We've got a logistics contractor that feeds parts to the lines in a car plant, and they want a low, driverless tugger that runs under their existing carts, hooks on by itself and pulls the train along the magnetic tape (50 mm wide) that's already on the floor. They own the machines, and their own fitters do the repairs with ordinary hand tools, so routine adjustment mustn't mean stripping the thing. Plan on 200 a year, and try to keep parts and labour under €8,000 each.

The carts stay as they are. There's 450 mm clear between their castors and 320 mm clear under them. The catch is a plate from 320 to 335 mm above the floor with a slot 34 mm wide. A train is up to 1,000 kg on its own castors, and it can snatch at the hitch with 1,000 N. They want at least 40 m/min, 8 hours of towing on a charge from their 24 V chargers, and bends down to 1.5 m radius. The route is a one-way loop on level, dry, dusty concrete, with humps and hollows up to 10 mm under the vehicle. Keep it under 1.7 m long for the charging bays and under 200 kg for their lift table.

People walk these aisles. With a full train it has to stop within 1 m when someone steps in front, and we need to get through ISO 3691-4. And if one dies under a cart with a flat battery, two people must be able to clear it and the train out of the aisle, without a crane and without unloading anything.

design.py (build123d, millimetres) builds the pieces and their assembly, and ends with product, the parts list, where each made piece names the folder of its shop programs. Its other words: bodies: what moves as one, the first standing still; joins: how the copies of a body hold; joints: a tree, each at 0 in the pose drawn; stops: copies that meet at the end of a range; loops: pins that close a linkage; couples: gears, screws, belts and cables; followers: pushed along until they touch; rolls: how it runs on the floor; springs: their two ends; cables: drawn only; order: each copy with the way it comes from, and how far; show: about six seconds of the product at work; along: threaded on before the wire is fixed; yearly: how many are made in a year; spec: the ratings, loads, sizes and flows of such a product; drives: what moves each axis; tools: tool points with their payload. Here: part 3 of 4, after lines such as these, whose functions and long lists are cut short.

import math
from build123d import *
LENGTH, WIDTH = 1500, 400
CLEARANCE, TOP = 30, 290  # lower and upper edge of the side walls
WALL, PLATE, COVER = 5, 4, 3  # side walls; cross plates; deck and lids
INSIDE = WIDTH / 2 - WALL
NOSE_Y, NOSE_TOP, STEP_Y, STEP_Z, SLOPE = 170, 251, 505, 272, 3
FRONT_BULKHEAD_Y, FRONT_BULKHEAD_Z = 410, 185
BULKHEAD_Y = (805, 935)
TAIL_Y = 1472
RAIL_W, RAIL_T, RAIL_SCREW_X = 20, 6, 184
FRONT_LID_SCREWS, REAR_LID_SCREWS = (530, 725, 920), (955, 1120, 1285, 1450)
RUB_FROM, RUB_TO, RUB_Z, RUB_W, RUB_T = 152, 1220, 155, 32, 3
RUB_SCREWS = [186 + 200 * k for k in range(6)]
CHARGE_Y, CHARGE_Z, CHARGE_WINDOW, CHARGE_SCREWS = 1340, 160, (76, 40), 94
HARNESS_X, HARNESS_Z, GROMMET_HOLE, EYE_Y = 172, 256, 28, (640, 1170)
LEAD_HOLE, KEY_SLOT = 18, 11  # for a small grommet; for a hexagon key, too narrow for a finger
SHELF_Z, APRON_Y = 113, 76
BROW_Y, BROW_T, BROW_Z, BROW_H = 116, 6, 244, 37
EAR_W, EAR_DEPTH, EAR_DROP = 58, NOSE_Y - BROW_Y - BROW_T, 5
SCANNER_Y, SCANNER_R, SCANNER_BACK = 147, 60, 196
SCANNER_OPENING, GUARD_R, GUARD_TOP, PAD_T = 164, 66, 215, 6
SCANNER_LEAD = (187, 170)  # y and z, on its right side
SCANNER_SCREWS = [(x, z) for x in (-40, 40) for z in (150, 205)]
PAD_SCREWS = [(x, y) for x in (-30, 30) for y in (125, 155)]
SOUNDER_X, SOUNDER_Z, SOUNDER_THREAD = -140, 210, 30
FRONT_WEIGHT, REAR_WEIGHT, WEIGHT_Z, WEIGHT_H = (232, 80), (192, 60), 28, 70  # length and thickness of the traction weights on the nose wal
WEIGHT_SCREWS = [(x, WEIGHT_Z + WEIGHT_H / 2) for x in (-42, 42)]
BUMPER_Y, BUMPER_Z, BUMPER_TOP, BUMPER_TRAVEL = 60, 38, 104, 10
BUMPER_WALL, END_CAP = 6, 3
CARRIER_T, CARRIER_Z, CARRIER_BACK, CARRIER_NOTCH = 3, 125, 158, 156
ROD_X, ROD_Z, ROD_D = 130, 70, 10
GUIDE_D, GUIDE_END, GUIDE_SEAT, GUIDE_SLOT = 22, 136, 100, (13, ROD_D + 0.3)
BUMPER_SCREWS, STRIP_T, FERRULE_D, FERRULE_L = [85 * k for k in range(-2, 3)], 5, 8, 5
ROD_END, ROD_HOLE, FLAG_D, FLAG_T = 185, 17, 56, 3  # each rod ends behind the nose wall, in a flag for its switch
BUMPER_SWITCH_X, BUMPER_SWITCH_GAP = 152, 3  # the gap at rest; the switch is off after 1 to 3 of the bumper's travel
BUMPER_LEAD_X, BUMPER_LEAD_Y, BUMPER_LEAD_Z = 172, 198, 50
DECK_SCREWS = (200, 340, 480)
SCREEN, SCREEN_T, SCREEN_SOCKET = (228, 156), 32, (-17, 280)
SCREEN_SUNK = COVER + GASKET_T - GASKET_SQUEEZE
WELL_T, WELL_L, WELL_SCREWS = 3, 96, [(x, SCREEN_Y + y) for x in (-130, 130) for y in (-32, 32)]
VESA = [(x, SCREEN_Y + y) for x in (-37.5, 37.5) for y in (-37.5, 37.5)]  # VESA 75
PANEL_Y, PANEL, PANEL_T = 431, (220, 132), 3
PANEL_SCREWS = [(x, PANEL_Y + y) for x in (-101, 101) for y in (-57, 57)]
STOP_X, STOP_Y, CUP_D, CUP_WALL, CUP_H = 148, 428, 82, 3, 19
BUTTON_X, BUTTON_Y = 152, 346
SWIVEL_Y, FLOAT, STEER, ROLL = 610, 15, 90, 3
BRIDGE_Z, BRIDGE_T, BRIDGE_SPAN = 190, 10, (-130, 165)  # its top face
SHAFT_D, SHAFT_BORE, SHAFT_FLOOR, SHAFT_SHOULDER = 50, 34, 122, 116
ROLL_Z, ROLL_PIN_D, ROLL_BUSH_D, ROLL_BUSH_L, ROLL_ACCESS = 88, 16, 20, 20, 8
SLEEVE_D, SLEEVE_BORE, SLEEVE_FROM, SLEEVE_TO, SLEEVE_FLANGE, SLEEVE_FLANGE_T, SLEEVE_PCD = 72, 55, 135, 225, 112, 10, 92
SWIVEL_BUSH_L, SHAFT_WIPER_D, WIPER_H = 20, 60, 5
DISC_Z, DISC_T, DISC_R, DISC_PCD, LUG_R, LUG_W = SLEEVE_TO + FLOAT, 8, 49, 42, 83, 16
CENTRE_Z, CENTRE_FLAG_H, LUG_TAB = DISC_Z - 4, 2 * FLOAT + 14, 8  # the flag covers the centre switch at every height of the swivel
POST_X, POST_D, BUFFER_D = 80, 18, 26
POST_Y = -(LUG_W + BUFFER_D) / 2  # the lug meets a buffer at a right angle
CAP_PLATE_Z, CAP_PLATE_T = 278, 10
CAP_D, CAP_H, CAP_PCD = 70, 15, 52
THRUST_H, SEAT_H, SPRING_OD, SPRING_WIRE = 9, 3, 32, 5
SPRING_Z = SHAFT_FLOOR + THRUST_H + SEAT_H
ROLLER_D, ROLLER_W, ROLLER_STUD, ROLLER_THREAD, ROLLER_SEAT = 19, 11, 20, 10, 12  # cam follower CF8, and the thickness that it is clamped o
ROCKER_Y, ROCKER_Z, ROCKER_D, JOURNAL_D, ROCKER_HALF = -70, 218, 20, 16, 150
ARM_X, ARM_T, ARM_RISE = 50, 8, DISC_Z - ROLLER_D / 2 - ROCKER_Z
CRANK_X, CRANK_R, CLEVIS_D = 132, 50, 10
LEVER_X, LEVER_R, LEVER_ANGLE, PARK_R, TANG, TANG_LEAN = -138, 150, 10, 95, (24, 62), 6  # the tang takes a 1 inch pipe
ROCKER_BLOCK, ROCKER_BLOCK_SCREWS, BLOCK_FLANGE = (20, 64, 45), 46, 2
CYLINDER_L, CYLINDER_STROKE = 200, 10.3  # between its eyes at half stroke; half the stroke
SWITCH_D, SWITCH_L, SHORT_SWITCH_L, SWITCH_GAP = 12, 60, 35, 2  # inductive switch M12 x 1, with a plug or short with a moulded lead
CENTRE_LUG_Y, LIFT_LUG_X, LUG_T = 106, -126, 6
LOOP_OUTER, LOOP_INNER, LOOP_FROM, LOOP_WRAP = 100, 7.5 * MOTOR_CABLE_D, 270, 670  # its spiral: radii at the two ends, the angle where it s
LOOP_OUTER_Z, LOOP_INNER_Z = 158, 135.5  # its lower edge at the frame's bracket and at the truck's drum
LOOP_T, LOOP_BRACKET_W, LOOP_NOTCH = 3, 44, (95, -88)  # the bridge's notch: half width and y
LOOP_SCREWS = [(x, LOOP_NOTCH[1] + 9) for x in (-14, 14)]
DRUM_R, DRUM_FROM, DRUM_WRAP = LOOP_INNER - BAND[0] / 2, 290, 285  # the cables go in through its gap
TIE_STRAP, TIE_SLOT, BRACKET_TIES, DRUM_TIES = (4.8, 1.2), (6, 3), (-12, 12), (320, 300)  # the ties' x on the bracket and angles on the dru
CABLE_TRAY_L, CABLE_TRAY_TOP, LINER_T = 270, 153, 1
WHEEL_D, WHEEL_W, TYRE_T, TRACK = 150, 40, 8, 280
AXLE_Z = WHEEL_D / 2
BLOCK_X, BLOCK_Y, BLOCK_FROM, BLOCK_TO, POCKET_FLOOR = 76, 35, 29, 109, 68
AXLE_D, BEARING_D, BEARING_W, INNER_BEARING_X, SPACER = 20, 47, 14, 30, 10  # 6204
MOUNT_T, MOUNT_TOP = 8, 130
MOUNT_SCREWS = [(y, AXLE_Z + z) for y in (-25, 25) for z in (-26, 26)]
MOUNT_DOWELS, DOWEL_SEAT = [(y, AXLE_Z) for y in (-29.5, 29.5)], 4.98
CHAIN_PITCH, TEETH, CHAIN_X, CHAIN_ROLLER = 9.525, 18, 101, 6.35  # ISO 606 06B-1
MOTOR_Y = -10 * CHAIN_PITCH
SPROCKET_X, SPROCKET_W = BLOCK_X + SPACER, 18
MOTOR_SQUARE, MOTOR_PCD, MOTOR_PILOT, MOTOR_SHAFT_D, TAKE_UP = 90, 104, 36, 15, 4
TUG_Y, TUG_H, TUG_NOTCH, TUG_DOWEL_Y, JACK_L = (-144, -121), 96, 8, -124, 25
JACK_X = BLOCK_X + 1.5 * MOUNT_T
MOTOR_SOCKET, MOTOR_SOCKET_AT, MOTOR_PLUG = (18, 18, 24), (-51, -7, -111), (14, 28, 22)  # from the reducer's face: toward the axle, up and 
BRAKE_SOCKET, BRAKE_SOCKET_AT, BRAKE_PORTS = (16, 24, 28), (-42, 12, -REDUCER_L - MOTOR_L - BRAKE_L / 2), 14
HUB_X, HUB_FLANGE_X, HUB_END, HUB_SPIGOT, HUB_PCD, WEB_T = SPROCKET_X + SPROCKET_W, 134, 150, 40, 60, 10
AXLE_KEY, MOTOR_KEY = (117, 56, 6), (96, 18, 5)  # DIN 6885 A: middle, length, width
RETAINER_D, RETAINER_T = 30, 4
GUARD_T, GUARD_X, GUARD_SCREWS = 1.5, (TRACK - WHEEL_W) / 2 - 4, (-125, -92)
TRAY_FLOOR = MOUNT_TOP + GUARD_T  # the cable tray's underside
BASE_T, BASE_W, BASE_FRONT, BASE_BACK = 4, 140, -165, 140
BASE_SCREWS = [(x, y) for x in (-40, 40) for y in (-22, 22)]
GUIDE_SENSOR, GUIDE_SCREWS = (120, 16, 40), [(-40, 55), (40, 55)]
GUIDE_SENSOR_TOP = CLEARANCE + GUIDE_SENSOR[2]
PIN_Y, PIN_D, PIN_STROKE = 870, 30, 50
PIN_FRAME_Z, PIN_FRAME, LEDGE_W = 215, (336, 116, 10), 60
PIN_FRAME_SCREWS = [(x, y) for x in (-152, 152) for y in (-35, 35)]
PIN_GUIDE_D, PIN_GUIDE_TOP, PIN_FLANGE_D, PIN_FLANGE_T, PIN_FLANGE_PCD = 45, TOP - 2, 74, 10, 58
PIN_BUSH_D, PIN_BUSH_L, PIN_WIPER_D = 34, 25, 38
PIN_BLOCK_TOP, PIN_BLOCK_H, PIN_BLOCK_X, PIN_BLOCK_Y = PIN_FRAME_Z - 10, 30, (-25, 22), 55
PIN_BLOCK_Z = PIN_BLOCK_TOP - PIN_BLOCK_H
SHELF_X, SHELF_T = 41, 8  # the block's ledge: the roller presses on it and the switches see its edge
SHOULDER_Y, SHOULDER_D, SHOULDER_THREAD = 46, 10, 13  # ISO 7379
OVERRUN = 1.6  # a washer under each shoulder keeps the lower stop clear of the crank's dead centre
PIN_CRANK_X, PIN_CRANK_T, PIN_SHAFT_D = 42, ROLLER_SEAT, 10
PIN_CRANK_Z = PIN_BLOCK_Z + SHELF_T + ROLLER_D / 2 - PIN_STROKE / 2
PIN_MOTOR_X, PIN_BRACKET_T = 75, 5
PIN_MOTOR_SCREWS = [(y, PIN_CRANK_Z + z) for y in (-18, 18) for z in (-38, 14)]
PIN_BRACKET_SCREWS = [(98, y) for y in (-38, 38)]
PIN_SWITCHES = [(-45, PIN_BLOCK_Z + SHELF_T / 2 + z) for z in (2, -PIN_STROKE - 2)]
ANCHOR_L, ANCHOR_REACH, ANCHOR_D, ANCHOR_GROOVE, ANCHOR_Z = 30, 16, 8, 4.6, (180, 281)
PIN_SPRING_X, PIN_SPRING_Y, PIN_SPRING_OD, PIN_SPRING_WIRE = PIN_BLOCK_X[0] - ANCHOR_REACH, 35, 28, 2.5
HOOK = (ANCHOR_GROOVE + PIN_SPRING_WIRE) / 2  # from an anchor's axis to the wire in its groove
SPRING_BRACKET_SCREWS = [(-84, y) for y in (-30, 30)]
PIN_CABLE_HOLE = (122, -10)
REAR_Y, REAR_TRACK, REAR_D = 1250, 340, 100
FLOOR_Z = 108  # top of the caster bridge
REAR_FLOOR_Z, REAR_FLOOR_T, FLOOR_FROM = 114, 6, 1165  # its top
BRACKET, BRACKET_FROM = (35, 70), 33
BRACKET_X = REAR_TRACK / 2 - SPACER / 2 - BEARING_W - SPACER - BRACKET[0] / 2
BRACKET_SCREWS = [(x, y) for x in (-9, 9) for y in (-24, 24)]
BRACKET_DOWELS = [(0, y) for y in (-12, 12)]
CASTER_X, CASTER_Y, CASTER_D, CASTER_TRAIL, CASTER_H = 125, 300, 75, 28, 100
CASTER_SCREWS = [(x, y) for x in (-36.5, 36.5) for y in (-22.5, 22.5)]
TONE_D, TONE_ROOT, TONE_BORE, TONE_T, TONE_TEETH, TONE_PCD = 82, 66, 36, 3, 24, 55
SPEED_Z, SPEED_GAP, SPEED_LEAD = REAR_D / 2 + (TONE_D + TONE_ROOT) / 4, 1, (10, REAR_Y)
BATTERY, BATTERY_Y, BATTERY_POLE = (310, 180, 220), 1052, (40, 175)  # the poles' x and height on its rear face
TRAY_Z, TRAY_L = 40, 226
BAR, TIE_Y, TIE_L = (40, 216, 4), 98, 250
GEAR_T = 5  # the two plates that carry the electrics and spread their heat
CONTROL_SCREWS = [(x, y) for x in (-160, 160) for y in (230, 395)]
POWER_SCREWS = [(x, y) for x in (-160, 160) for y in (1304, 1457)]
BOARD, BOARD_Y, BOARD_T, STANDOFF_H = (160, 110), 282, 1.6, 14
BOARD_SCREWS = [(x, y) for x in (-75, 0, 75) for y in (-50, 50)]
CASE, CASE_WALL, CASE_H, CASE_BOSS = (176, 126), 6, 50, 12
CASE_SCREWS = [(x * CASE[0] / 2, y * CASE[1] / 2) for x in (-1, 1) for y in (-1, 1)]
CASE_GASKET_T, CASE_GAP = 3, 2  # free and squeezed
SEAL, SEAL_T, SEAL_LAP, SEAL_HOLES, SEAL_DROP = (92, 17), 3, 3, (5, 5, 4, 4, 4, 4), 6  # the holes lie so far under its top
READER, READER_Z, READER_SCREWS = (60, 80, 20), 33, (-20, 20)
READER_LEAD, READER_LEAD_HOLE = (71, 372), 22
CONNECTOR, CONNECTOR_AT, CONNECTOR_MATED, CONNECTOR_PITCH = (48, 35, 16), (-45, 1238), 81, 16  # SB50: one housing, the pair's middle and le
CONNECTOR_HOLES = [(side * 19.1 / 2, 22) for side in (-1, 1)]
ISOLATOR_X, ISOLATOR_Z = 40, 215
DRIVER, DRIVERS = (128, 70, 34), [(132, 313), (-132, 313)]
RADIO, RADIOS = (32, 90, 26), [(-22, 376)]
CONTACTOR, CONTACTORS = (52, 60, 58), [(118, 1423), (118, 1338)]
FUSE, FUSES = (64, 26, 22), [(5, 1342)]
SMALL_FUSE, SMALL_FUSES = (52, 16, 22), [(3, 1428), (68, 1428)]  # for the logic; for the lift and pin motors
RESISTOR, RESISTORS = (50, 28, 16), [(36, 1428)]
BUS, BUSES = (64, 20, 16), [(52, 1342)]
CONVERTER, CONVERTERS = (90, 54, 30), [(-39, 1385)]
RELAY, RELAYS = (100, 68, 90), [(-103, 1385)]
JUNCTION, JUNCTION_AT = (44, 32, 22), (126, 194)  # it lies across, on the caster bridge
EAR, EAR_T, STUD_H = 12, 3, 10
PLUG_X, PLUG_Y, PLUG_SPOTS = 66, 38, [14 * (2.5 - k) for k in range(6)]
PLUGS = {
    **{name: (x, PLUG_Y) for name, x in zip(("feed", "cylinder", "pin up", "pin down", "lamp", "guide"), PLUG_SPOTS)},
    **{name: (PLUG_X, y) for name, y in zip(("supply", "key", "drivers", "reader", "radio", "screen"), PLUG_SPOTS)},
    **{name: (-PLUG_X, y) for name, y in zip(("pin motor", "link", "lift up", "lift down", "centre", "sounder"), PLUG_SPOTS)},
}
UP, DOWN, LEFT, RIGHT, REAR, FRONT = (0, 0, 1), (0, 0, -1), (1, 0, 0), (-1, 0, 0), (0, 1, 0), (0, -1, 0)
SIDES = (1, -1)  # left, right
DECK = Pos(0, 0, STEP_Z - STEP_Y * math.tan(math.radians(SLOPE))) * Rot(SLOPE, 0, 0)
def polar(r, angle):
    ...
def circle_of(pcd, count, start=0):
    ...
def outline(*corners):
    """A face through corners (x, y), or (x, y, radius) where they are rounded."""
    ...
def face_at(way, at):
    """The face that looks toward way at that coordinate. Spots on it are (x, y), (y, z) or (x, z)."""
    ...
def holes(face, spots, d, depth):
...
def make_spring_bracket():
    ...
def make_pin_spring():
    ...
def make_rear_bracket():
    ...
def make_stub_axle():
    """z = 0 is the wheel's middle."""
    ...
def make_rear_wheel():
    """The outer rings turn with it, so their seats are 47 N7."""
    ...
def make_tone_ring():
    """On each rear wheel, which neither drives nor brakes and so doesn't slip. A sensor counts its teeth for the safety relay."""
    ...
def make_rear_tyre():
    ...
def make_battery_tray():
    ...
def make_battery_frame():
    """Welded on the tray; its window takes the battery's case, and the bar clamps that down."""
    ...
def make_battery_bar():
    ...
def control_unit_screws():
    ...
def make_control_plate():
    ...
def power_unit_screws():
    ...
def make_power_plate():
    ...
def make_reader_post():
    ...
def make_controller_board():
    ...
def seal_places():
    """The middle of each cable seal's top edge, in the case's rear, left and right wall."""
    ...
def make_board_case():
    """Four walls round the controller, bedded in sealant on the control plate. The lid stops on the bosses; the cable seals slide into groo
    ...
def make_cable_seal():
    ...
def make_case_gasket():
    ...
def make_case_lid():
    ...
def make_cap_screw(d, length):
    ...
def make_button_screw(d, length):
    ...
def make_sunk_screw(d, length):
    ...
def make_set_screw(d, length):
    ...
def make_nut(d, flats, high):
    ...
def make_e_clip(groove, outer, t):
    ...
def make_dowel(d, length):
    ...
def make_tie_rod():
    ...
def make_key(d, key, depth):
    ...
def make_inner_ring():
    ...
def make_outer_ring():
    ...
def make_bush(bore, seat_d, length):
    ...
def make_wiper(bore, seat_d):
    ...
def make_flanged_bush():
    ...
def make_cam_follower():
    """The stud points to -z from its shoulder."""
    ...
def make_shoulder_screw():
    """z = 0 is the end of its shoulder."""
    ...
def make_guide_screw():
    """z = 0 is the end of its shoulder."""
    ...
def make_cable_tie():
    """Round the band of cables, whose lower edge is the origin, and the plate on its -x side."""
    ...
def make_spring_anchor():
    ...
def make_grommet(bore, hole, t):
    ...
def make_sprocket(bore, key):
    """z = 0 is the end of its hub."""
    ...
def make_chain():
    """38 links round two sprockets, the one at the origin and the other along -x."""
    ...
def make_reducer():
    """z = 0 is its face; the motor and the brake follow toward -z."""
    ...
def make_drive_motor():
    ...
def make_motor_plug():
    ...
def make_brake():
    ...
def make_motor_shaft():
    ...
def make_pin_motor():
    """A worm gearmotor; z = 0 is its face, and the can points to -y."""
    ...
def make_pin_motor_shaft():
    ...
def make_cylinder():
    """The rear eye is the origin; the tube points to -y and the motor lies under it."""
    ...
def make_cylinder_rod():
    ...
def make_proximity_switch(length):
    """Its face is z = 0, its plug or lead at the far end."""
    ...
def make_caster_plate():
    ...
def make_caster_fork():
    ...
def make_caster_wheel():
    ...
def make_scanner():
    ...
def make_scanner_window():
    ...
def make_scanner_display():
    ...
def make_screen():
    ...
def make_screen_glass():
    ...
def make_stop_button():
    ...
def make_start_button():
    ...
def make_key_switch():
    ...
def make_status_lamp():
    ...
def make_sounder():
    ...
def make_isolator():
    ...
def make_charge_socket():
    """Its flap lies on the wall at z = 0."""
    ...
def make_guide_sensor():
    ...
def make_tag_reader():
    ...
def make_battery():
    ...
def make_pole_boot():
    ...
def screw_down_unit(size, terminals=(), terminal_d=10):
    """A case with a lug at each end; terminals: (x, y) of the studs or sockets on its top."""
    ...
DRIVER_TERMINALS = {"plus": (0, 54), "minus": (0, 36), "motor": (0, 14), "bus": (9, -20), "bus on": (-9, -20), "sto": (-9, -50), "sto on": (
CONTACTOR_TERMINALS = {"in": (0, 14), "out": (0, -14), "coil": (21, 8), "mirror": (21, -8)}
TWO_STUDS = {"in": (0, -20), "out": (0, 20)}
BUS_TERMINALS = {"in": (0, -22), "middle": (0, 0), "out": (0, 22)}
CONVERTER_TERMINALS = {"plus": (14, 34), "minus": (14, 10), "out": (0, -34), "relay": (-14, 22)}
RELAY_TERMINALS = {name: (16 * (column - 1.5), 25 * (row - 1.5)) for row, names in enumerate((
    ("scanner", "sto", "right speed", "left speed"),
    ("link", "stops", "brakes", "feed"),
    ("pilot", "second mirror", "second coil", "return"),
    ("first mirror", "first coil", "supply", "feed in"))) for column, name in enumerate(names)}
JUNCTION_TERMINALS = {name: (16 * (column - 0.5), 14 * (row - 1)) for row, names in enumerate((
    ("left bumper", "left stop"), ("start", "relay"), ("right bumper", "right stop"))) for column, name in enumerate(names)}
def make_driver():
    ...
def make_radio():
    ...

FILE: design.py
def make_contactor():
    return screw_down_unit(CONTACTOR, CONTACTOR_TERMINALS.values())


def make_main_fuse():
    return screw_down_unit(FUSE, TWO_STUDS.values())


def make_small_fuse():
    return screw_down_unit(SMALL_FUSE, TWO_STUDS.values(), 7)


def make_precharge_resistor():
    return screw_down_unit(RESISTOR, TWO_STUDS.values(), 5)


def make_junction_box():
    return screw_down_unit(JUNCTION, JUNCTION_TERMINALS.values())


def make_negative_bus():
    return screw_down_unit(BUS, BUS_TERMINALS.values())


def make_converter():
    return screw_down_unit(CONVERTER, CONVERTER_TERMINALS.values())


def make_safety_relay():
    return screw_down_unit(RELAY, RELAY_TERMINALS.values())


def make_battery_connector():
    """An SB50 housing about the middle of the pair; its mate is the same, turned over. The cables leave from its end at +y."""
    (long, wide, high), end = CONNECTOR, CONNECTOR_MATED / 2
    with BuildPart() as part:
        section = outline((end, -high / 2), (end, high / 2), (long - end, high / 2), (long - end, 0), (end - long, 0), (end - long, -high / 2))
        extrude(Plane.YZ * section, wide / 2, both=True)
        holes(face_at(UP, high / 2), CONNECTOR_HOLES, 3.7, high)
    return part.part


# ---------------------------------------------------------------- Assembly

def along(x):
    """Places a plate drawn in (y, z), its thickness toward +x."""
    return Location(Plane.YZ.offset(x))


def across(y):
    """Places a plate drawn in (x, z), its thickness from y toward the front."""
    return Location(Plane.XZ.offset(-y))


def on(way, at, spots, piece, base=Location()):
    """Copies of a screw or nut that bears on that face."""
    return [base * face_at(way, at)(spot) * piece for spot in spots]


SWIVEL = Pos(0, SWIVEL_Y, 0)
TRUCK = [SWIVEL, SWIVEL * Rot(0, 0, 180)]
AXLES = [side * along(0) * Pos(0, AXLE_Z) for side in TRUCK]
MOTORS = [axle * Pos(MOTOR_Y, 0) for axle in AXLES]
REAR_AXLES = [Pos(side * REAR_TRACK / 2, REAR_Y, REAR_D / 2) * Rot(0, side * 90, 0) for side in SIDES]
CASTERS = [Pos(side * CASTER_X, CASTER_Y, 0) for side in SIDES]
RODS = [Pos(side * ROD_X, 0, ROD_Z) * Rot(-90, 0, 0) for side in SIDES]
ROCKER = SWIVEL * Pos(0, ROCKER_Y, ROCKER_Z)
ROD_EYE = (CRANK_X, SWIVEL_Y + ROCKER_Y, ROCKER_Z + CRANK_R)
CYLINDER_EYE = (CRANK_X, ROD_EYE[1] + CYLINDER_L, ROD_EYE[2])
EYES = [Pos(*eye) * Rot(0, -90, 0) for eye in (ROD_EYE, CYLINDER_EYE)]
PIN = Pos(0, PIN_Y, 0) * Rot(0, 0, 180)
PIN_MOTOR = PIN * Location(Plane((PIN_MOTOR_X, 0, PIN_CRANK_Z), x_dir=FRONT, z_dir=RIGHT))
PIN_FRAME_TOP, GEAR_Z, POWER_Z = PIN_FRAME_Z + PIN_FRAME[2], FLOOR_Z + GEAR_T, REAR_FLOOR_Z + GEAR_T
BOARD_Z = FLOOR_Z + STANDOFF_H
LIFT_SWITCH_X = LEVER_X + ARM_T / 2 + SWITCH_GAP
LIFT_SWITCHES = lift_switches()
BUMPER_SWITCH_Y, CENTRE_SWITCH_Y = ROD_END - BUMPER_SWITCH_GAP, LUG_R + FLAG_T + SWITCH_GAP
CUP_FLOOR = -COVER - CUP_H
POLES, POLE_Y = mirrored(BATTERY_POLE[0], [TRAY_Z + BATTERY_POLE[1]]), BATTERY_Y + BATTERY[1] / 2
CONNECTOR_Z = REAR_FLOOR_Z + CONNECTOR[2] / 2
BOARD_CASE, JUNCTION_BOX = Pos(0, BOARD_Y, GEAR_Z), Pos(*JUNCTION_AT, FLOOR_Z) * Rot(0, 0, 90)
SPEED_X = (REAR_TRACK - WHEEL_W) / 2 - TONE_T - SPEED_GAP

if __name__ == "__main__":
    inner_ring, outer_ring, spacer_ring, retainer = make_inner_ring(), make_outer_ring(), make_spacer(), make_retainer()
    switch, switch_nut, panel_nut = make_proximity_switch(SWITCH_L), make_nut(SWITCH_D, 18, 6), make_nut(22, 27, 5)
    follower, nut_m8, clip_8, grommet = make_cam_follower(), make_nut(8, 13, 6.8), make_e_clip(8, 16, 1), make_grommet(22, GROMMET_HOLE, PLATE)
    end_screw, anchor, unit_screw = make_button_screw(8, 16), make_spring_anchor(), make_cap_screw(4, 8)
    cable_tie = make_cable_tie()
    drive_bearings = [axle * Pos(0, 0, x) for axle in AXLES for x in (INNER_BEARING_X, BLOCK_X - BEARING_W)]
    rear_bearings = [axle * Pos(0, 0, z) for axle in REAR_AXLES for z in (SPACER / 2, -SPACER / 2 - BEARING_W)]
    rocker_blocks = [SWIVEL * Pos(side * (ROCKER_HALF + BLOCK_FLANGE + ROCKER_BLOCK[0] / 2), ROCKER_Y, BRIDGE_Z) * Rot(0, 0, 90 - 90 * side) for side in SIDES]
    both_hands = lambda z, t: [Pos(INSIDE - RAIL_W / 2, 0, z - t), Pos(RAIL_W / 2 - INSIDE, 0, z) * Rot(0, 180, 0)]

    assembly = Compound(children=[
        along(-WIDTH / 2) * make_right_wall(),  # Right wall-1
        along(INSIDE) * make_left_wall(),  # Left wall-1

        across(NOSE_Y + PLATE) * make_nose_wall(),  # Nose wall-1
        Location() * make_scanner_niche(),  # Scanner niche-1
        Location() * make_shelf(),  # Shelf-1
        across(BROW_Y + BROW_T) * Pos(0, BROW_Z) * make_brow(),  # Brow-1
        *[Pos(side * INSIDE, BROW_Y + BROW_T + EAR_DEPTH / 2, BROW_Z + BROW_H - EAR_DROP) * Rot(0, 0, 90 - 90 * side) * make_brow_ear() for side in SIDES],  # Brow ear
        across(FRONT_BULKHEAD_Y + PLATE) * make_front_bulkhead(),  # Front bulkhead-1
        *[across(y + PLATE) * make_bulkhead() for y in BULKHEAD_Y],  # Bulkhead
        across(TAIL_Y + PLATE) * make_tail_plate(),  # Tail plate-1
        Pos(0, 0, CASTER_H) * make_caster_bridge(),  # Caster bridge-1
        SWIVEL * Pos(0, 0, BRIDGE_Z - BRIDGE_T) * make_drive_bridge(),  # Drive bridge-1
        along(CRANK_X - ARM_T / 2) * Pos(CYLINDER_EYE[1], BRIDGE_Z) * make_cylinder_lug(),  # Cylinder lug-1
        SWIVEL * along(LIFT_LUG_X) * make_lift_switch_lug(),  # Lift switch lug-1
        SWIVEL * across(CENTRE_LUG_Y + LUG_T) * Pos(0, BRIDGE_Z) * make_centre_switch_lug(),  # Centre switch lug-1
        *[place * make_pin_ledge() for place in (Pos(0, PIN_Y, PIN_FRAME_Z - BRIDGE_T), Pos(0, PIN_Y, PIN_FRAME_Z) * Rot(0, 180, 0))],  # Pin ledge
        Pos(0, 0, REAR_FLOOR_Z - REAR_FLOOR_T) * make_rear_floor(),  # Rear floor-1
        *[place * make_lid_rail() for place in both_hands(TOP, RAIL_T)],  # Lid rail
        *[DECK * place * make_deck_rail() for place in both_hands(-COVER, RAIL_T)],  # Deck rail
        *[rod * make_bumper_guide() for rod in RODS],  # Bumper guide
        *[Pos(0, y + PLATE / 2, HARNESS_Z) * Rot(0, 0, 90 - 90 * side) * across(PLATE / 2) * make_cable_eye() for side in SIDES for y in EYE_Y],  # Cable eye
        *[across(y + PLATE) * Pos(x, HARNESS_Z) * grommet for y in BULKHEAD_Y + EYE_Y for x in (HARNESS_X, -HARNESS_X)],  # Grommet
        *[across(NOSE_Y + PLATE) * Pos(*spot) * grommet for spot in mirrored(BUMPER_LEAD_X, [BUMPER_LEAD_Z])],  # Grommet
        *on(UP, CASTER_H, mirrored(BUMPER_LEAD_X, [BUMPER_LEAD_Y]), make_grommet(14, LEAD_HOLE, FLOOR_Z - CASTER_H)),  # Bridge grommet
        *on(UP, REAR_FLOOR_Z - REAR_FLOOR_T, [SPEED_LEAD], make_grommet(14, LEAD_HOLE, REAR_FLOOR_T)),  # Floor grommet
        *on(RIGHT, -SCANNER_OPENING / 2, [SCANNER_LEAD], make_grommet(6, LEAD_HOLE, COVER)),  # Niche grommet
        Location() * make_front_traction_weight(),  # Front traction weight-1
        Location() * make_rear_traction_weight(),  # Rear traction weight-1
        *on(REAR, NOSE_Y + PLATE + REAR_WEIGHT[1], WEIGHT_SCREWS, make_cap_screw(8, 80)),  # Weight screw

        Pos(0, 0, TOP) * make_front_lid(),  # Front lid-1
        Pos(0, 0, TOP) * make_rear_lid(),  # Rear lid-1
        *on(UP, TOP + COVER, mirrored(RAIL_SCREW_X, FRONT_LID_SCREWS + REAR_LID_SCREWS), make_sunk_screw(5, 10)),  # Lid screw
        along(WIDTH / 2) * Pos(0, RUB_Z) * make_rub_strip(),  # Rub strip-1
        along(-WIDTH / 2) * Pos(0, RUB_Z) * Rot(180, 0, 0) * make_rub_strip(),  # Rub strip-2
        *[c for side in SIDES for c in on((side, 0, 0), side * (WIDTH / 2 + RUB_T), [(y, RUB_Z) for y in RUB_SCREWS], make_sunk_screw(4, 8))],  # Strip screw
        along(-WIDTH / 2) * Pos(CHARGE_Y, CHARGE_Z) * Rot(180, 0, 0) * make_charge_socket(),  # Charge socket-1
        *on(RIGHT, -WIDTH / 2 - RUB_T, [(CHARGE_Y + side * CHARGE_SCREWS / 2, CHARGE_Z) for side in SIDES], make_sunk_screw(4, 8)),  # Socket screw

        DECK * make_deck(),  # Deck-1
        *on(UP, CUP_FLOOR, mirrored(STOP_X, [STOP_Y]), make_stop_cup(), DECK),  # Stop cup
        *on(UP, 0, mirrored(RAIL_SCREW_X, DECK_SCREWS), make_sunk_screw(5, 10), DECK),  # Deck screw
        DECK * make_screen_well(),  # Screen well-1
        *on(UP, 0, WELL_SCREWS, make_sunk_screw(3, 6), DECK),  # Well screw
        DECK * Pos(0, 0, -SCREEN_SUNK - SCREEN_T) * make_screen(),  # Screen-1
        DECK * Pos(0, 0, -SCREEN_SUNK - SCREEN_T) * make_screen_glass(),  # Screen glass-1
        DECK * Pos(0, 0, -SCREEN_SUNK) * make_screen_gasket(),  # Screen gasket-1
        *on(DOWN, -SCREEN_SUNK - SCREEN_T - WELL_T, VESA, make_button_screw(4, 8), DECK),  # Screen screw
        DECK * make_dark_panel(),  # Dark panel-1
        *on(UP, PANEL_T, PANEL_SCREWS, make_button_screw(3, 6), DECK),  # Panel screw
        DECK * Pos(0, PANEL_Y, PANEL_T) * make_status_lamp(),  # Status lamp-1
        *on(UP, CUP_FLOOR + CUP_WALL, mirrored(STOP_X, [STOP_Y]), make_stop_button(), DECK),  # Stop button
        DECK * Pos(-BUTTON_X, BUTTON_Y, 0) * make_start_button(),  # Start button-1
        DECK * Pos(BUTTON_X, BUTTON_Y, 0) * make_key_switch(),  # Key switch-1
        *on(DOWN, 0, [(0, PANEL_Y)], panel_nut, DECK),  # Panel nut
        *on(DOWN, CUP_FLOOR, mirrored(STOP_X, [STOP_Y]), panel_nut, DECK),  # Panel nut
        *on(DOWN, -COVER, mirrored(BUTTON_X, [BUTTON_Y]), panel_nut, DECK),  # Panel nut
        *on(FRONT, TAIL_Y, [(ISOLATOR_X, ISOLATOR_Z)], panel_nut),  # Panel nut
        *on(REAR, TAIL_Y + PLATE, [(ISOLATOR_X, ISOLATOR_Z)], make_isolator()),  # Isolator
        *on(FRONT, NOSE_Y, [(SOUNDER_X, SOUNDER_Z)], make_sounder()),  # Sounder
        *on(REAR, NOSE_Y + PLATE, [(SOUNDER_X, SOUNDER_Z)], make_nut(SOUNDER_THREAD, 36, 5)),  # Sounder nut

        Pos(0, 0, SHELF_Z) * make_scanner_pad(),  # Scanner pad-1
        Location() * make_scanner_bracket(),  # Scanner bracket-1
        Location() * make_scanner(),  # Scanner-1
        Location() * make_scanner_window(),  # Scanner window-1
        Location() * make_scanner_display(),  # Scanner display-1
        *on(REAR, SCANNER_BACK + WALL, SCANNER_SCREWS, make_button_screw(5, 12)),  # Scanner screw
        *on(DOWN, SHELF_Z - PLATE, PAD_SCREWS, make_cap_screw(5, 16)),  # Pad screw

        Location() * make_bumper_carrier(),  # Bumper carrier-1
        Location() * make_bumper_rubber(),  # Bumper rubber-1
        *[along(x) * make_bumper_cap() for x in (WIDTH / 2 - END_CAP, -WIDTH / 2)],  # Bumper cap
        across(BUMPER_Y - FERRULE_L) * Pos(0, ROD_Z) * make_clamp_strip(),  # Clamp strip-1
        *on(FRONT, BUMPER_Y, [(x, ROD_Z) for x in BUMPER_SCREWS], ring(FERRULE_D, 5.3, FERRULE_L)),  # Ferrule
        *on(REAR, BUMPER_Y + CARRIER_T, [(x, ROD_Z) for x in BUMPER_SCREWS], make_button_screw(5, 16)),  # Bumper screw
        *[rod * make_bumper_rod() for rod in RODS],  # Bumper rod
        *on(FRONT, BUMPER_Y, mirrored(ROD_X, [ROD_Z]), make_sunk_screw(4, 12)),  # Rod screw
        *[rod * Pos(0, 0, BUMPER_Y + CARRIER_T) * make_bumper_spring() for rod in RODS],  # Bumper spring
        *[rod * Pos(0, 0, GUIDE_END) * Rot(0, 0, -90) * clip_8 for rod in RODS],  # Rod clip
        *[rod * Pos(0, 0, ROD_END) * make_bumper_flag() for rod in RODS],  # Bumper flag
        *[rod * Pos(0, 0, ROD_END + FLAG_T) * make_button_screw(4, 10) for rod in RODS],  # Flag screw
        *on(FRONT, BUMPER_SWITCH_Y, mirrored(BUMPER_SWITCH_X, [ROD_Z]), switch),  # Bumper switch
        *on(FRONT, NOSE_Y, mirrored(BUMPER_SWITCH_X, [ROD_Z]), switch_nut),  # Switch nut

        SWIVEL * make_bearing_block(),  # Bearing block-1
        *[axle * make_half_shaft() for axle in AXLES],  # Half shaft
        *[place * inner_ring for place in drive_bearings + rear_bearings],  # Inner ring
        *[place * outer_ring for place in drive_bearings + rear_bearings],  # Outer ring
        *[axle * Pos(0, 0, INNER_BEARING_X + BEARING_W) * make_bearing_spacer() for axle in AXLES],  # Bearing spacer
        *[axle * Pos(0, 0, BLOCK_X) * spacer_ring for axle in AXLES],  # Spacer
        *[axle * make_key(AXLE_D, AXLE_KEY, 3.5) for axle in AXLES],  # Axle key
        *[axle * Pos(0, 0, SPROCKET_X) * make_sprocket(AXLE_D, AXLE_KEY[2]) for axle in AXLES],  # Wheel sprocket
        *[axle * Rot(0, 0, 90) * make_hub() for axle in AXLES],  # Hub
        *[axle * Pos(0, 0, HUB_END) * retainer for axle in AXLES],  # Retainer
        *[axle * Pos(0, 0, HUB_END + RETAINER_T) * end_screw for axle in AXLES],  # End screw
        *[axle * Pos(0, 0, TRACK / 2) * make_drive_wheel() for axle in AXLES],  # Drive wheel
        *[axle * Pos(0, 0, TRACK / 2) * make_drive_tyre() for axle in AXLES],  # Drive tyre
        *[c for axle in AXLES for c in on(UP, HUB_FLANGE_X + WEB_T, circle_of(HUB_PCD, 6), make_cap_screw(6, 20), axle)],  # Wheel screw
        *[axle * make_dust_cap() for axle in AXLES],  # Dust cap
        *[side * along(BLOCK_X) * make_motor_mount() for side in TRUCK],  # Motor mount
        *[c for side in TRUCK for c in on(LEFT, BLOCK_X - 8, MOUNT_DOWELS, make_dowel(5, 16), side)],  # Dowel
        *[c for side in TRUCK for c in on(LEFT, BLOCK_X + MOUNT_T, MOUNT_SCREWS, make_button_screw(8, 20), side)],  # Mount screw
        *[motor * Pos(0, 0, BLOCK_X) * make_reducer() for motor in MOTORS],  # Reducer
        *[motor * Pos(0, 0, BLOCK_X) * make_drive_motor() for motor in MOTORS],  # Drive motor
        *[motor * Pos(0, 0, BLOCK_X) * make_brake() for motor in MOTORS],  # Brake
        *[motor * Pos(0, 0, BLOCK_X) * make_motor_shaft() for motor in MOTORS],  # Motor shaft
        *[motor * Pos(0, 0, BLOCK_X) * make_motor_plug() for motor in MOTORS],  # Motor plug
        *[c for side in TRUCK for c in on(LEFT, BLOCK_X, guide_screws(), make_guide_screw(), side)],  # Guide screw
        *[c for side in TRUCK for c in on(LEFT, BLOCK_X + 1, [(TUG_DOWEL_Y, AXLE_Z)], make_dowel(5, 14), side)],  # Tug dowel
        *[side * along(BLOCK_X + MOUNT_T) * make_chain_tug() for side in TRUCK],  # Chain tug
        *[c for side in TRUCK for c in on(FRONT, TUG_DOWEL_Y - 2.5 - JACK_L, [(JACK_X, AXLE_Z)], make_set_screw(5, JACK_L), side)],  # Jack screw
        *[c for side in TRUCK for c in on(LEFT, BLOCK_X + 2 * MOUNT_T, clamp_screws(), make_button_screw(8, 30), side)],  # Motor screw
        *[motor * make_key(MOTOR_SHAFT_D, MOTOR_KEY, 3) for motor in MOTORS],  # Motor key
        *[motor * Pos(0, 0, SPROCKET_X) * make_sprocket(MOTOR_SHAFT_D, MOTOR_KEY[2]) for motor in MOTORS],  # Motor sprocket
        *[motor * face_at(REAR, MOTOR_SHAFT_D / 2 + 2 + 8)((0, SPROCKET_X + 5.5)) * make_set_screw(6, 8) for motor in MOTORS],  # Sprocket screw
        *[axle * Pos(0, 0, CHAIN_X) * make_chain() for axle in AXLES],  # Chain
        *[side * make_chain_guard() for side in TRUCK],  # Chain guard
        SWIVEL * make_cable_tray(),  # Cable tray-1
        SWIVEL * make_loop_drum(),  # Loop drum-1
        SWIVEL * Pos(0, 0, TRAY_FLOOR + GUARD_T) * make_tray_liner(),  # Tray liner-1
        *on(UP, TRAY_FLOOR + GUARD_T + LINER_T, guard_screws(), make_button_screw(4, 10), SWIVEL),  # Guard screw
        *[SWIVEL * Rot(0, 0, angle) * Pos(LOOP_INNER, 0, LOOP_INNER_Z) * cable_tie for angle in DRUM_TIES],  # Cable tie
        SWIVEL * make_loop_bracket(),  # Loop bracket-1
        *on(UP, BRIDGE_Z + LOOP_T, LOOP_SCREWS, make_cap_screw(4, 12), SWIVEL),  # Loop screw
        *[SWIVEL * Pos(x, -LOOP_OUTER, LOOP_OUTER_Z) * Rot(0, 0, 90) * cable_tie for x in BRACKET_TIES],  # Cable tie
        SWIVEL * make_drive_base(),  # Drive base-1
        *on(DOWN, BLOCK_FROM - BASE_T, BASE_SCREWS, make_button_screw(6, 12), SWIVEL),  # Base screw
        SWIVEL * make_guide_sensor(),  # Guide sensor-1
        *on(FRONT, BASE_FRONT - GUIDE_SENSOR[1], GUIDE_SCREWS, make_button_screw(4, 20), SWIVEL),  # Sensor screw
        *[SWIVEL * across(y) * Pos(0, ROLL_Z) * make_bush(ROLL_PIN_D, ROLL_BUSH_D, ROLL_BUSH_L) for y in (ROLL_BUSH_L - BLOCK_Y, BLOCK_Y)],  # Roll bush
        SWIVEL * across(0) * Pos(0, ROLL_Z) * make_roll_pin(),  # Roll pin-1
        *[SWIVEL * across(y) * Pos(0, ROLL_Z) * Rot(0, 0, -90) * make_e_clip(12, 23, 1.3) for y in (-BLOCK_Y - 0.1, BLOCK_Y + 1.4)],  # Roll clip

        SWIVEL * make_swivel_shaft(),  # Swivel shaft-1
        *on(DOWN, ROLL_Z - ROLL_PIN_D / 2 + 0.025 - 8, [(0, 0)], make_set_screw(6, 8), SWIVEL),  # Roll set screw
        SWIVEL * make_swivel_sleeve(),  # Swivel sleeve-1
        *[SWIVEL * Pos(0, 0, z) * make_bush(SHAFT_D, SLEEVE_BORE, SWIVEL_BUSH_L) for z in (SLEEVE_FROM + WIPER_H + 1, SLEEVE_TO - 1 - SWIVEL_BUSH_L)],  # Swivel bush
        SWIVEL * Pos(0, 0, SLEEVE_FROM) * make_wiper(SHAFT_D, SHAFT_WIPER_D),  # Shaft wiper-1
        *on(UP, BRIDGE_Z + SLEEVE_FLANGE_T, circle_of(SLEEVE_PCD, 6, 30), make_cap_screw(8, 20), SWIVEL),  # Sleeve screw
        SWIVEL * Pos(0, 0, DISC_Z) * make_lift_disc(),  # Lift disc-1
        SWIVEL * across(LUG_R + FLAG_T) * make_centre_flag(),  # Centre flag-1
        *on(UP, DISC_Z + DISC_T, circle_of(DISC_PCD, 6), make_cap_screw(4, 16), SWIVEL),  # Disc screw
        SWIVEL * Pos(0, 0, SHAFT_FLOOR) * ring(30, 17, THRUST_H),  # Thrust bearing-1
        SWIVEL * Pos(0, 0, SHAFT_FLOOR + THRUST_H) * make_spring_seat(),  # Spring seat-1
        SWIVEL * Pos(0, 0, SPRING_Z) * make_suspension_spring(),  # Suspension spring-1
        *on(UP, 0, mirrored(POST_X, [POST_Y]), make_post(), SWIVEL),  # Post
        *on(UP, BRIDGE_Z, mirrored(POST_X, [POST_Y]), make_steering_buffer(), SWIVEL),  # Steering buffer
        *on(DOWN, BRIDGE_Z - BRIDGE_T, mirrored(POST_X, [POST_Y]), make_button_screw(8, 25), SWIVEL),  # Post screw
        SWIVEL * Pos(0, 0, CAP_PLATE_Z) * make_cap_plate(),  # Cap plate-1
        *on(UP, CAP_PLATE_Z + CAP_PLATE_T, mirrored(POST_X, [POST_Y]), make_sunk_screw(8, 50), SWIVEL),  # Cap plate screw
        SWIVEL * make_spring_guide(),  # Spring guide-1
        SWIVEL * make_spring_cap(),  # Spring cap-1
        *on(UP, CAP_PLATE_Z + CAP_PLATE_T + CAP_H - 5, circle_of(CAP_PCD, 4, 45), make_cap_screw(5, 20), SWIVEL),  # Cap screw

        ROCKER * along(0) * make_rocker_shaft(),  # Rocker shaft-1
        *[ROCKER * along(x) * make_rocker_arm() for x in (ARM_X, -ARM_X - ROLLER_SEAT)],  # Rocker arm
        ROCKER * along(CRANK_X - ARM_T / 2) * make_rocker_crank(),  # Rocker crank-1
        ROCKER * along(LEVER_X - ARM_T / 2) * make_hand_lever(),  # Hand lever-1
        *[ROCKER * face_at((-side, 0, 0), side * ARM_X)((-ROCKER_Y, ARM_RISE)) * follower for side in SIDES],  # Cam follower
        *[ROCKER * face_at((side, 0, 0), side * (ARM_X + ROLLER_SEAT))((-ROCKER_Y, ARM_RISE)) * nut_m8 for side in SIDES],  # Follower nut
        *[place * make_rocker_block() for place in rocker_blocks],  # Rocker block
        *[ROCKER * face_at((side, 0, 0), side * (ROCKER_HALF + BLOCK_FLANGE))((0, 0)) * make_flanged_bush() for side in SIDES],  # Rocker bush
        *on(UP, BRIDGE_Z + ROCKER_BLOCK[2], rocker_block_screws(), make_cap_screw(8, 55), SWIVEL),  # Block screw
        Pos(*CYLINDER_EYE) * make_cylinder(),  # Lift cylinder-1
        Pos(*ROD_EYE) * make_cylinder_rod(),  # Cylinder rod-1
        *[eye * Rot(180, 0, 0) * make_clevis_pin() for eye in EYES],  # Clevis pin
        *[eye * Pos(0, 0, -12.2) * Rot(0, 0, 180) * clip_8 for eye in EYES],  # Clevis clip
        *on(LEFT, LIFT_SWITCH_X, LIFT_SWITCHES, make_proximity_switch(SHORT_SWITCH_L), SWIVEL),  # Lift switch
        *on(LEFT, LIFT_LUG_X + LUG_T, LIFT_SWITCHES, switch_nut, SWIVEL),  # Switch nut
        *on(REAR, CENTRE_SWITCH_Y, [(0, CENTRE_Z)], switch, SWIVEL),  # Centre switch
        *on(REAR, CENTRE_LUG_Y + LUG_T, [(0, CENTRE_Z)], switch_nut, SWIVEL),  # Switch nut

        PIN * Pos(0, 0, PIN_FRAME_Z) * make_pin_frame(),  # Pin frame-1
        PIN * Pos(*PIN_CABLE_HOLE, PIN_FRAME_Z) * make_grommet(14, LEAD_HOLE, PIN_FRAME[2]),  # Pin grommet-1
        *on(UP, PIN_FRAME_TOP, PIN_FRAME_SCREWS, make_cap_screw(8, 20), PIN),  # Frame screw
        PIN * make_pin_guide(),  # Pin guide-1
        *[PIN * Pos(0, 0, z) * make_bush(PIN_D, PIN_BUSH_D, PIN_BUSH_L) for z in (PIN_BLOCK_TOP + 1, PIN_GUIDE_TOP - WIPER_H - 1 - PIN_BUSH_L)],  # Pin bush
        PIN * Pos(0, 0, PIN_GUIDE_TOP - WIPER_H) * make_wiper(PIN_D, PIN_WIPER_D),  # Pin wiper-1
        *on(UP, PIN_FRAME_TOP + PIN_FLANGE_T, circle_of(PIN_FLANGE_PCD, 4, 45), make_cap_screw(6, 20), PIN),  # Flange screw
        PIN * make_tow_pin(),  # Tow pin-1
        PIN * make_pin_block(),  # Pin block-1
        *on(RIGHT, -PIN_D / 2 + 0.015 - 10, [(0, PIN_BLOCK_Z + PIN_BLOCK_H / 2)], make_set_screw(8, 10), PIN),  # Pin set screw
        *on(UP, PIN_BLOCK_TOP, [(0, side * SHOULDER_Y) for side in SIDES], ring(16, 8.4, OVERRUN), PIN),  # Shoulder washer
        *on(UP, PIN_BLOCK_TOP + OVERRUN, [(0, side * SHOULDER_Y) for side in SIDES], make_shoulder_screw(), PIN),  # Shoulder screw
        *on(RIGHT, PIN_BLOCK_X[0], [(side * PIN_SPRING_Y, ANCHOR_Z[0]) for side in SIDES], anchor, PIN),  # Spring anchor
        *on(LEFT, PIN_SPRING_X - ANCHOR_REACH, [(side * PIN_SPRING_Y, ANCHOR_Z[1]) for side in SIDES], anchor, PIN),  # Spring anchor
        *[PIN * Pos(PIN_SPRING_X, side * PIN_SPRING_Y, ANCHOR_Z[0] - HOOK) * Rot(0, 0, 90) * make_pin_spring() for side in SIDES],  # Pin spring
        PIN * make_spring_bracket(),  # Spring bracket-1
        *on(UP, PIN_FRAME_TOP + PIN_BRACKET_T, SPRING_BRACKET_SCREWS, make_cap_screw(6, 16), PIN),  # Bracket screw
        PIN * make_pin_motor_bracket(),  # Pin motor bracket-1
        *on(DOWN, PIN_FRAME_Z - PIN_BRACKET_T, PIN_BRACKET_SCREWS, make_cap_screw(6, 16), PIN),  # Bracket screw
        PIN_MOTOR * make_pin_motor(),  # Pin motor-1
        PIN_MOTOR * make_pin_motor_shaft(),  # Pin motor shaft-1
        *on(RIGHT, PIN_MOTOR_X - PIN_BRACKET_T, PIN_MOTOR_SCREWS, make_cap_screw(4, 12), PIN),  # Pin motor screw
        PIN * along(PIN_CRANK_X) * Pos(0, PIN_CRANK_Z) * make_pin_crank(),  # Pin crank-1
        *on(DOWN, PIN_CRANK_Z - PIN_SHAFT_D / 2 + 1 - 10, [(PIN_CRANK_X + PIN_CRANK_T / 2, 0)], make_set_screw(5, 10), PIN),  # Crank screw
        *on(RIGHT, PIN_CRANK_X, [(0, PIN_CRANK_Z + PIN_STROKE / 2)], follower, PIN),  # Cam follower
        *on(LEFT, PIN_CRANK_X + PIN_CRANK_T, [(0, PIN_CRANK_Z + PIN_STROKE / 2)], nut_m8, PIN),  # Follower nut
        *on(LEFT, SHELF_X + SWITCH_GAP, PIN_SWITCHES, switch, PIN),  # Pin switch
        *on(LEFT, PIN_MOTOR_X, PIN_SWITCHES, switch_nut, PIN),  # Switch nut

        *[Pos(side * BRACKET_X, REAR_Y, 0) * Rot(0, 0, 90 - 90 * side) * make_rear_bracket() for side in SIDES],  # Rear bracket

        *[c for side in SIDES for c in on(UP, REAR_FLOOR_Z, BRACKET_SCREWS, make_cap_screw(8, 20), Pos(side * BRACKET_X, REAR_Y))],  # Rear screw
        *[c for side in SIDES for c in on(DOWN, REAR_FLOOR_Z, BRACKET_DOWELS, make_dowel(5, 16), Pos(side * BRACKET_X, REAR_Y))],  # Dowel
        *[axle * make_stub_axle() for axle in REAR_AXLES],  # Stub axle
        *[axle * make_rear_wheel() for axle in REAR_AXLES],  # Rear wheel
        *[axle * make_rear_tyre() for axle in REAR_AXLES],  # Rear tyre
        *[axle * Pos(0, 0, z) * spacer_ring for axle in REAR_AXLES for z in (-SPACER / 2, -1.5 * SPACER - BEARING_W)],  # Spacer
        *[face_at((-side, 0, 0), side * (BRACKET_X - BRACKET[0] / 2))((REAR_Y, REAR_D / 2)) * retainer for side in SIDES],  # Retainer
        *[face_at((-side, 0, 0), side * (BRACKET_X - BRACKET[0] / 2 - RETAINER_T))((REAR_Y, REAR_D / 2)) * end_screw for side in SIDES],  # End screw
        *[axle * Pos(0, 0, -WHEEL_W / 2) * make_tone_ring() for axle in REAR_AXLES],  # Tone ring
        *[c for axle in REAR_AXLES for c in on(DOWN, -WHEEL_W / 2 - TONE_T, circle_of(TONE_PCD, 3, 30), make_sunk_screw(3, 8), axle)],  # Ring screw
        *[face_at((-side, 0, 0), side * SPEED_X)((REAR_Y, SPEED_Z)) * switch for side in SIDES],  # Speed sensor
        *[face_at((-side, 0, 0), side * (BRACKET_X - BRACKET[0] / 2))((REAR_Y, SPEED_Z)) * switch_nut for side in SIDES],  # Switch nut
        *[caster * make_caster_plate() for caster in CASTERS],  # Caster plate
        *[caster * make_caster_fork() for caster in CASTERS],  # Caster fork
        *[caster * face_at(LEFT, 0)((CASTER_TRAIL, CASTER_D / 2)) * make_caster_wheel() for caster in CASTERS],  # Caster wheel
        *[c for caster in CASTERS for c in on(DOWN, CASTER_H - 4, CASTER_SCREWS, make_cap_screw(8, 12), caster)],  # Caster screw

        Pos(0, BATTERY_Y, TRAY_Z - PLATE) * make_battery_tray(),  # Battery tray-1
        Pos(0, BATTERY_Y, TRAY_Z) * make_battery(),  # Battery-1
        *on(REAR, POLE_Y, POLES, make_pole_boot()),  # Pole boot
        Pos(0, BATTERY_Y, TRAY_Z + BATTERY[2]) * make_battery_bar(),  # Battery bar-1
        Pos(0, BATTERY_Y, TRAY_Z) * make_battery_frame(),  # Battery frame-1
        *on(UP, TRAY_Z - PLATE - 9 + TIE_L, [(0, BATTERY_Y + side * TIE_Y) for side in SIDES], make_tie_rod()),  # Tie rod
        *on(DOWN, TRAY_Z - PLATE, [(0, BATTERY_Y + side * TIE_Y) for side in SIDES], make_nut(6, 10, 7)),  # Tie nut
        *on(UP, TRAY_Z + BATTERY[2] + BAR[2], [(0, BATTERY_Y + side * TIE_Y) for side in SIDES], make_nut(6, 10, 7)),  # Tie nut
        Pos(*CONNECTOR_AT, CONNECTOR_Z) * make_battery_connector(),  # Battery connector-1
        Pos(*CONNECTOR_AT, CONNECTOR_Z) * Rot(180, 0, 0) * make_battery_connector(),  # Battery plug-1
        *on(UP, REAR_FLOOR_Z + CONNECTOR[2], connector_screws(), make_cap_screw(3, 20)),  # Connector screw
        Pos(0, 0, REAR_FLOOR_Z) * make_power_plate(),  # Power plate-1
        *[Pos(*spot, POWER_Z) * make_contactor() for spot in CONTACTORS],  # Contactor
        Pos(*FUSES[0], POWER_Z) * make_main_fuse(),  # Main fuse-1
        Pos(*SMALL_FUSES[0], POWER_Z) * make_small_fuse(),  # Logic fuse-1
        Pos(*SMALL_FUSES[1], POWER_Z) * make_small_fuse(),  # Motor fuse-1
        Pos(*RESISTORS[0], POWER_Z) * make_precharge_resistor(),  # Precharge resistor-1
        Pos(*BUSES[0], POWER_Z) * make_negative_bus(),  # Negative bus-1
        Pos(*CONVERTERS[0], POWER_Z) * make_converter(),  # Converter-1
        Pos(*RELAYS[0], POWER_Z) * make_safety_relay(),  # Safety relay-1
        *on(UP, POWER_Z + EAR_T, power_unit_screws(), unit_screw),  # Unit screw
        Pos(0, 0, FLOOR_Z) * make_control_plate(),  # Control plate-1
        Pos(*READER_LEAD, FLOOR_Z) * make_grommet(14, READER_LEAD_HOLE, GEAR_T),  # Reader grommet-1
        *[Pos(*spot, GEAR_Z) * make_driver() for spot in DRIVERS],  # Driver
        Pos(*RADIOS[0], GEAR_Z) * make_radio(),  # Radio-1
        *on(UP, GEAR_Z + EAR_T, control_unit_screws(), unit_screw),  # Unit screw
        JUNCTION_BOX * make_junction_box(),  # Junction box-1
        *on(UP, FLOOR_Z + EAR_T, junction_screws(), unit_screw),  # Unit screw
        *on(UP, POWER_Z, POWER_SCREWS, make_cap_screw(5, 10)),  # Plate screw
        *on(UP, GEAR_Z, CONTROL_SCREWS, make_cap_screw(5, 10)),  # Plate screw
        *on(UP, FLOOR_Z, BOARD_SCREWS, ring(4.2, 3, STANDOFF_H), Pos(0, BOARD_Y)),  # Standoff
        Pos(0, BOARD_Y, BOARD_Z) * make_controller_board(),  # Controller board-1
        *on(UP, BOARD_Z + BOARD_T, BOARD_SCREWS, make_cap_screw(3, 8), Pos(0, BOARD_Y)),  # Board screw
        BOARD_CASE * make_board_case(),  # Board case-1
        *[BOARD_CASE * place * across(SEAL_T / 2) * make_cable_seal() for place in seal_places()],  # Cable seal
        BOARD_CASE * Pos(0, 0, CASE_H) * make_case_gasket(),  # Case gasket-1
        BOARD_CASE * Pos(0, 0, CASE_H + CASE_GAP) * make_case_lid(),  # Case lid-1
        *on(UP, CASE_H + CASE_GAP + COVER, CASE_SCREWS, make_cap_screw(4, 60), BOARD_CASE),  # Case screw
        Pos(0, CASTER_Y, READER_Z) * make_tag_reader(),  # Tag reader-1
        *[Pos(0, CASTER_Y + y, READER_Z + READER[2]) * make_reader_post() for y in READER_SCREWS],  # Reader post
        *on(DOWN, READER_Z, reader_screws(), make_cap_screw(5, 75)),  # Reader screw
    ])


# ---------------------------------------------------------------- Cables

def route(d, corners, body="frame"):
    """Points and headings along straight runs, with each corner bent to 3.5 diameters."""
    points = [Vector(c) for c in corners]
    ways = [(b - a).normalized() for a, b in zip(points, points[1:])]
    stations = [(points[0], ways[0])]
    for corner, before, after in zip(points[1:], ways, ways[1:]):
        lead = 3.5 * d * math.tan(math.radians(before.get_angle(after)) / 2)
        stations += [(corner - before * lead, before), (corner + after * lead, after)]
    return [[body, [round(v, 2) for v in p], [round(v, 3) for v in way]] for p, way in stations + [(points[-1], ways[-1])]]


def cable(d, finish, *corners):
    return {"d": d, "finish": finish, "through": route(d, corners)}


def rise(end, z):
    """An end that points up, and the corner above it."""
    return [end, (end[0], end[1], z)]


def drop(end, z):
    return rise(end, z)[::-1]


def plug(name, *zs):
    """Up from a socket of the controller, out through its case's seal, and from there up to z."""
    (x, y), z, reach = PLUGS[name], GEAR_Z + CASE_H - SEAL_DROP, 16
    out = (x, BOARD_Y + CASE[1] / 2 + reach) if y == PLUG_Y else (math.copysign(CASE[0] / 2 + reach, x), BOARD_Y + y)
    return rise((x, BOARD_Y + y, BOARD_Z + BOARD_T), z) + [(*out, height) for height in (z, *zs)]


def stud(size, place, spot, base=POWER_Z):
    return place[0] + spot[0], place[1] + spot[1], base + size[2] + STUD_H


def under_deck(x, y, depth, z):
    """The corner at height z under a device of the deck, and that device's terminals."""
    end = (DECK * Pos(x, y, -depth)).position
    return [(end.X, end.Y + (end.Z - z) * math.tan(math.radians(SLOPE)), z), tuple(end)]


def lane(side, place, *ys):
    """Corners on a line through the bulkheads' grommets. Six places lie round their middle: 0 is next to the wall, 1 and 2 are above, 4 and 5 below."""
    outward, up = polar(7, 60 * place)
    return [(side * (HARNESS_X + outward), y, HARNESS_Z + up) for y in ys]


def jumper(d, finish, start, end, z, *corners):
    return cable(d, finish, *rise(start, z), *corners, *drop(end, z))


def on_truck(d, corners):
    return route(d, [Vector(c) + Vector(0, SWIVEL_Y) for c in corners], "truck")


def wound(places):
    """Points and headings along a curve round the swivel, through places (body, angle, radius, z)."""
    stations = []
    for before, (body, angle, r, z), after in zip(places[:1] + places, places, places[1:] + places[-1:]):
        turn, widen, climb = [b - a for a, b in zip(before[1:], after[1:])]
        way = Vector(widen, r * math.radians(turn), climb).rotate(Axis.Z, angle).normalized()
        stations.append([body, [round(v, 2) for v in Vector(*polar(r, angle), z) + Vector(0, SWIVEL_Y)], [round(v, 3) for v in way]])
    return stations


def swivel_loop(d, finish, corners, outward, up, inside, onward):
    """Down through the bridge's notch to the loop bracket, round the spiral to the drum, in through the drum's gap and on under the tray.

    outward, up: its place in the band. inside: (angle, radius, z) in the drum; onward: corners on the truck, about the swivel.
    """
    y, steps, floor = SWIVEL_Y - LOOP_OUTER - outward, 12, TRAY_FLOOR + GUARD_T + LINER_T + 0.5
    fixed = route(d, [*corners, *[(x, y, LOOP_OUTER_Z + up) for x in (BRACKET_TIES[1] + 2 * d, BRACKET_TIES[0])]])
    places = [("frame" if k < 3 else "truck", LOOP_FROM - LOOP_WRAP * k / steps, LOOP_OUTER + (LOOP_INNER - LOOP_OUTER) * k / steps + outward,
               max(floor, LOOP_OUTER_Z - 5 * k) + up) for k in range(1, steps) if k != 3]
    tied = [(angle, LOOP_INNER + outward, LOOP_INNER_Z + up) for angle in DRUM_TIES]
    angle, r, z = inside[-1]
    stations = wound(places + [("truck", angle - 720, r, z) for angle, r, z in tied + inside])
    return {"d": d, "finish": finish, "through": fixed + stations[:-1] + on_truck(d, [(*polar(r, angle), z), *onward])}


def bumper_lead(side, *corners):
    """Down through the caster bridge, forward through the nose wall and round to the switch's plug."""
    x, turn = side * BUMPER_LEAD_X, BUMPER_SWITCH_Y - SWITCH_L - 18
    return cable(4, GREY, *corners, *drop((x, BUMPER_LEAD_Y, BUMPER_LEAD_Z), corners[-1][2]), (x, turn, BUMPER_LEAD_Z),
                 *[(side * BUMPER_SWITCH_X, y, ROD_Z) for y in (turn, BUMPER_SWITCH_Y - SWITCH_L)])


def speed_lead(side, z, *corners):
    x = SPEED_LEAD[0] + side * 3
    return cable(4, GREY, (side * (SPEED_X - SWITCH_L), REAR_Y, SPEED_Z), *rise((x, REAR_Y, SPEED_Z), z), *corners)


def pin_lead(side, place, *corners):
    """Along the right wall, down through the pin frame and round to a pin switch's plug."""
    (y, z), x = PIN_SWITCHES[side < 0], PIN_HOLE[0] - side * 3
    last = lane(-1, place, 835)[0]
    return cable(4, GREY, *corners, last, *drop((x, PIN_HOLE[1] + 3, z), last[2]), (x, PIN_Y - y, z), (PIN_SWITCH_END, PIN_Y - y, z))


def lift_lead(k, *corners):
    """It ends behind its switch, 15 clear of the centre flag's sweep."""
    y, z = SWIVEL_Y + LIFT_SWITCHES[k][0], LIFT_SWITCHES[k][1]
    end = LIFT_SWITCH_X + SHORT_SWITCH_L
    return cable(4, GREY, *corners, (end + 15, y + 45, z), (end + 15, y, z), (end, y, z))


UNDER_TRAY, DRUM_RUN = TRAY_FLOOR - 6, DRUM_R - 10
GAP_RUN = [(280, LOOP_INNER), (245, DRUM_RUN + 7), *[(210 - 60 * k, DRUM_RUN) for k in range(5)]]  # angles and radii, in through the drum's gap and round the sleeve
UPPER_DIVE, LOWER_DIVE = [[(*spot, z) for spot, z in zip(GAP_RUN, zs)] for zs in ((147.5, 147, 144, 138, 132, 127, 124.5), (139.5, 138.5, 134, 126))]  # of the two motor cables
GUIDE_SOCKET = (-52, BASE_FRONT - GUIDE_SENSOR[1] / 2, GUIDE_SENSOR_TOP)
RED, GREY, DARK = "#b3261e plastic", "grey plastic", "black rubber"
pole = lambda side: [(side * BATTERY_POLE[0], POLE_Y + y, TRAY_Z + BATTERY_POLE[1]) for y in (6, 31)]
connector = lambda side, end, beyond=0: (CONNECTOR_AT[0] + side * CONNECTOR_PITCH / 2, CONNECTOR_AT[1] + end * (CONNECTOR_MATED / 2 + beyond), CONNECTOR_Z)
fuse = lambda name: stud(FUSE, FUSES[0], TWO_STUDS[name])
logic_fuse = lambda name: stud(SMALL_FUSE, SMALL_FUSES[0], TWO_STUDS[name])
motor_fuse = lambda name: stud(SMALL_FUSE, SMALL_FUSES[1], TWO_STUDS[name])
resistor = lambda name: stud(RESISTOR, RESISTORS[0], TWO_STUDS[name])
bus = lambda name: stud(BUS, BUSES[0], BUS_TERMINALS[name])
contactor = lambda k, name: stud(CONTACTOR, CONTACTORS[k], CONTACTOR_TERMINALS[name])
converter = lambda name: stud(CONVERTER, CONVERTERS[0], CONVERTER_TERMINALS[name])
relay = lambda name: stud(RELAY, RELAYS[0], RELAY_TERMINALS[name])
driver = lambda k, name: stud(DRIVER, DRIVERS[k], DRIVER_TERMINALS[name], GEAR_Z)
junction = lambda name: stud(JUNCTION, JUNCTION_AT, (-JUNCTION_TERMINALS[name][1], JUNCTION_TERMINALS[name][0]), FLOOR_Z)
on_motor = lambda side, spot, outward, up: (side * (BLOCK_X + spot[2] + outward), side * (MOTOR_Y + spot[0] - 1), AXLE_Z + spot[1] + up)
motor_plug = lambda side: on_motor(side, MOTOR_SOCKET_AT, 0, MOTOR_PLUG[1])
brake_port = lambda side, end: on_motor(side, BRAKE_SOCKET_AT, end * BRAKE_PORTS / 2, 0)
on_top = lambda outward: [(angle, r + outward, z + 6) for angle, r, z in UPPER_DIVE]
stop_button = lambda side, z: under_deck(side * STOP_X, STOP_Y, 34 - CUP_FLOOR - CUP_WALL, z)
ISOLATOR_BACK, CHARGE_BACK = TAIL_Y + PLATE - 44, 25 - WIDTH / 2
PIN_HOLE = (-PIN_CABLE_HOLE[0], PIN_Y - PIN_CABLE_HOLE[1])
PIN_SWITCH_END = -SHELF_X - SWITCH_GAP - SWITCH_L
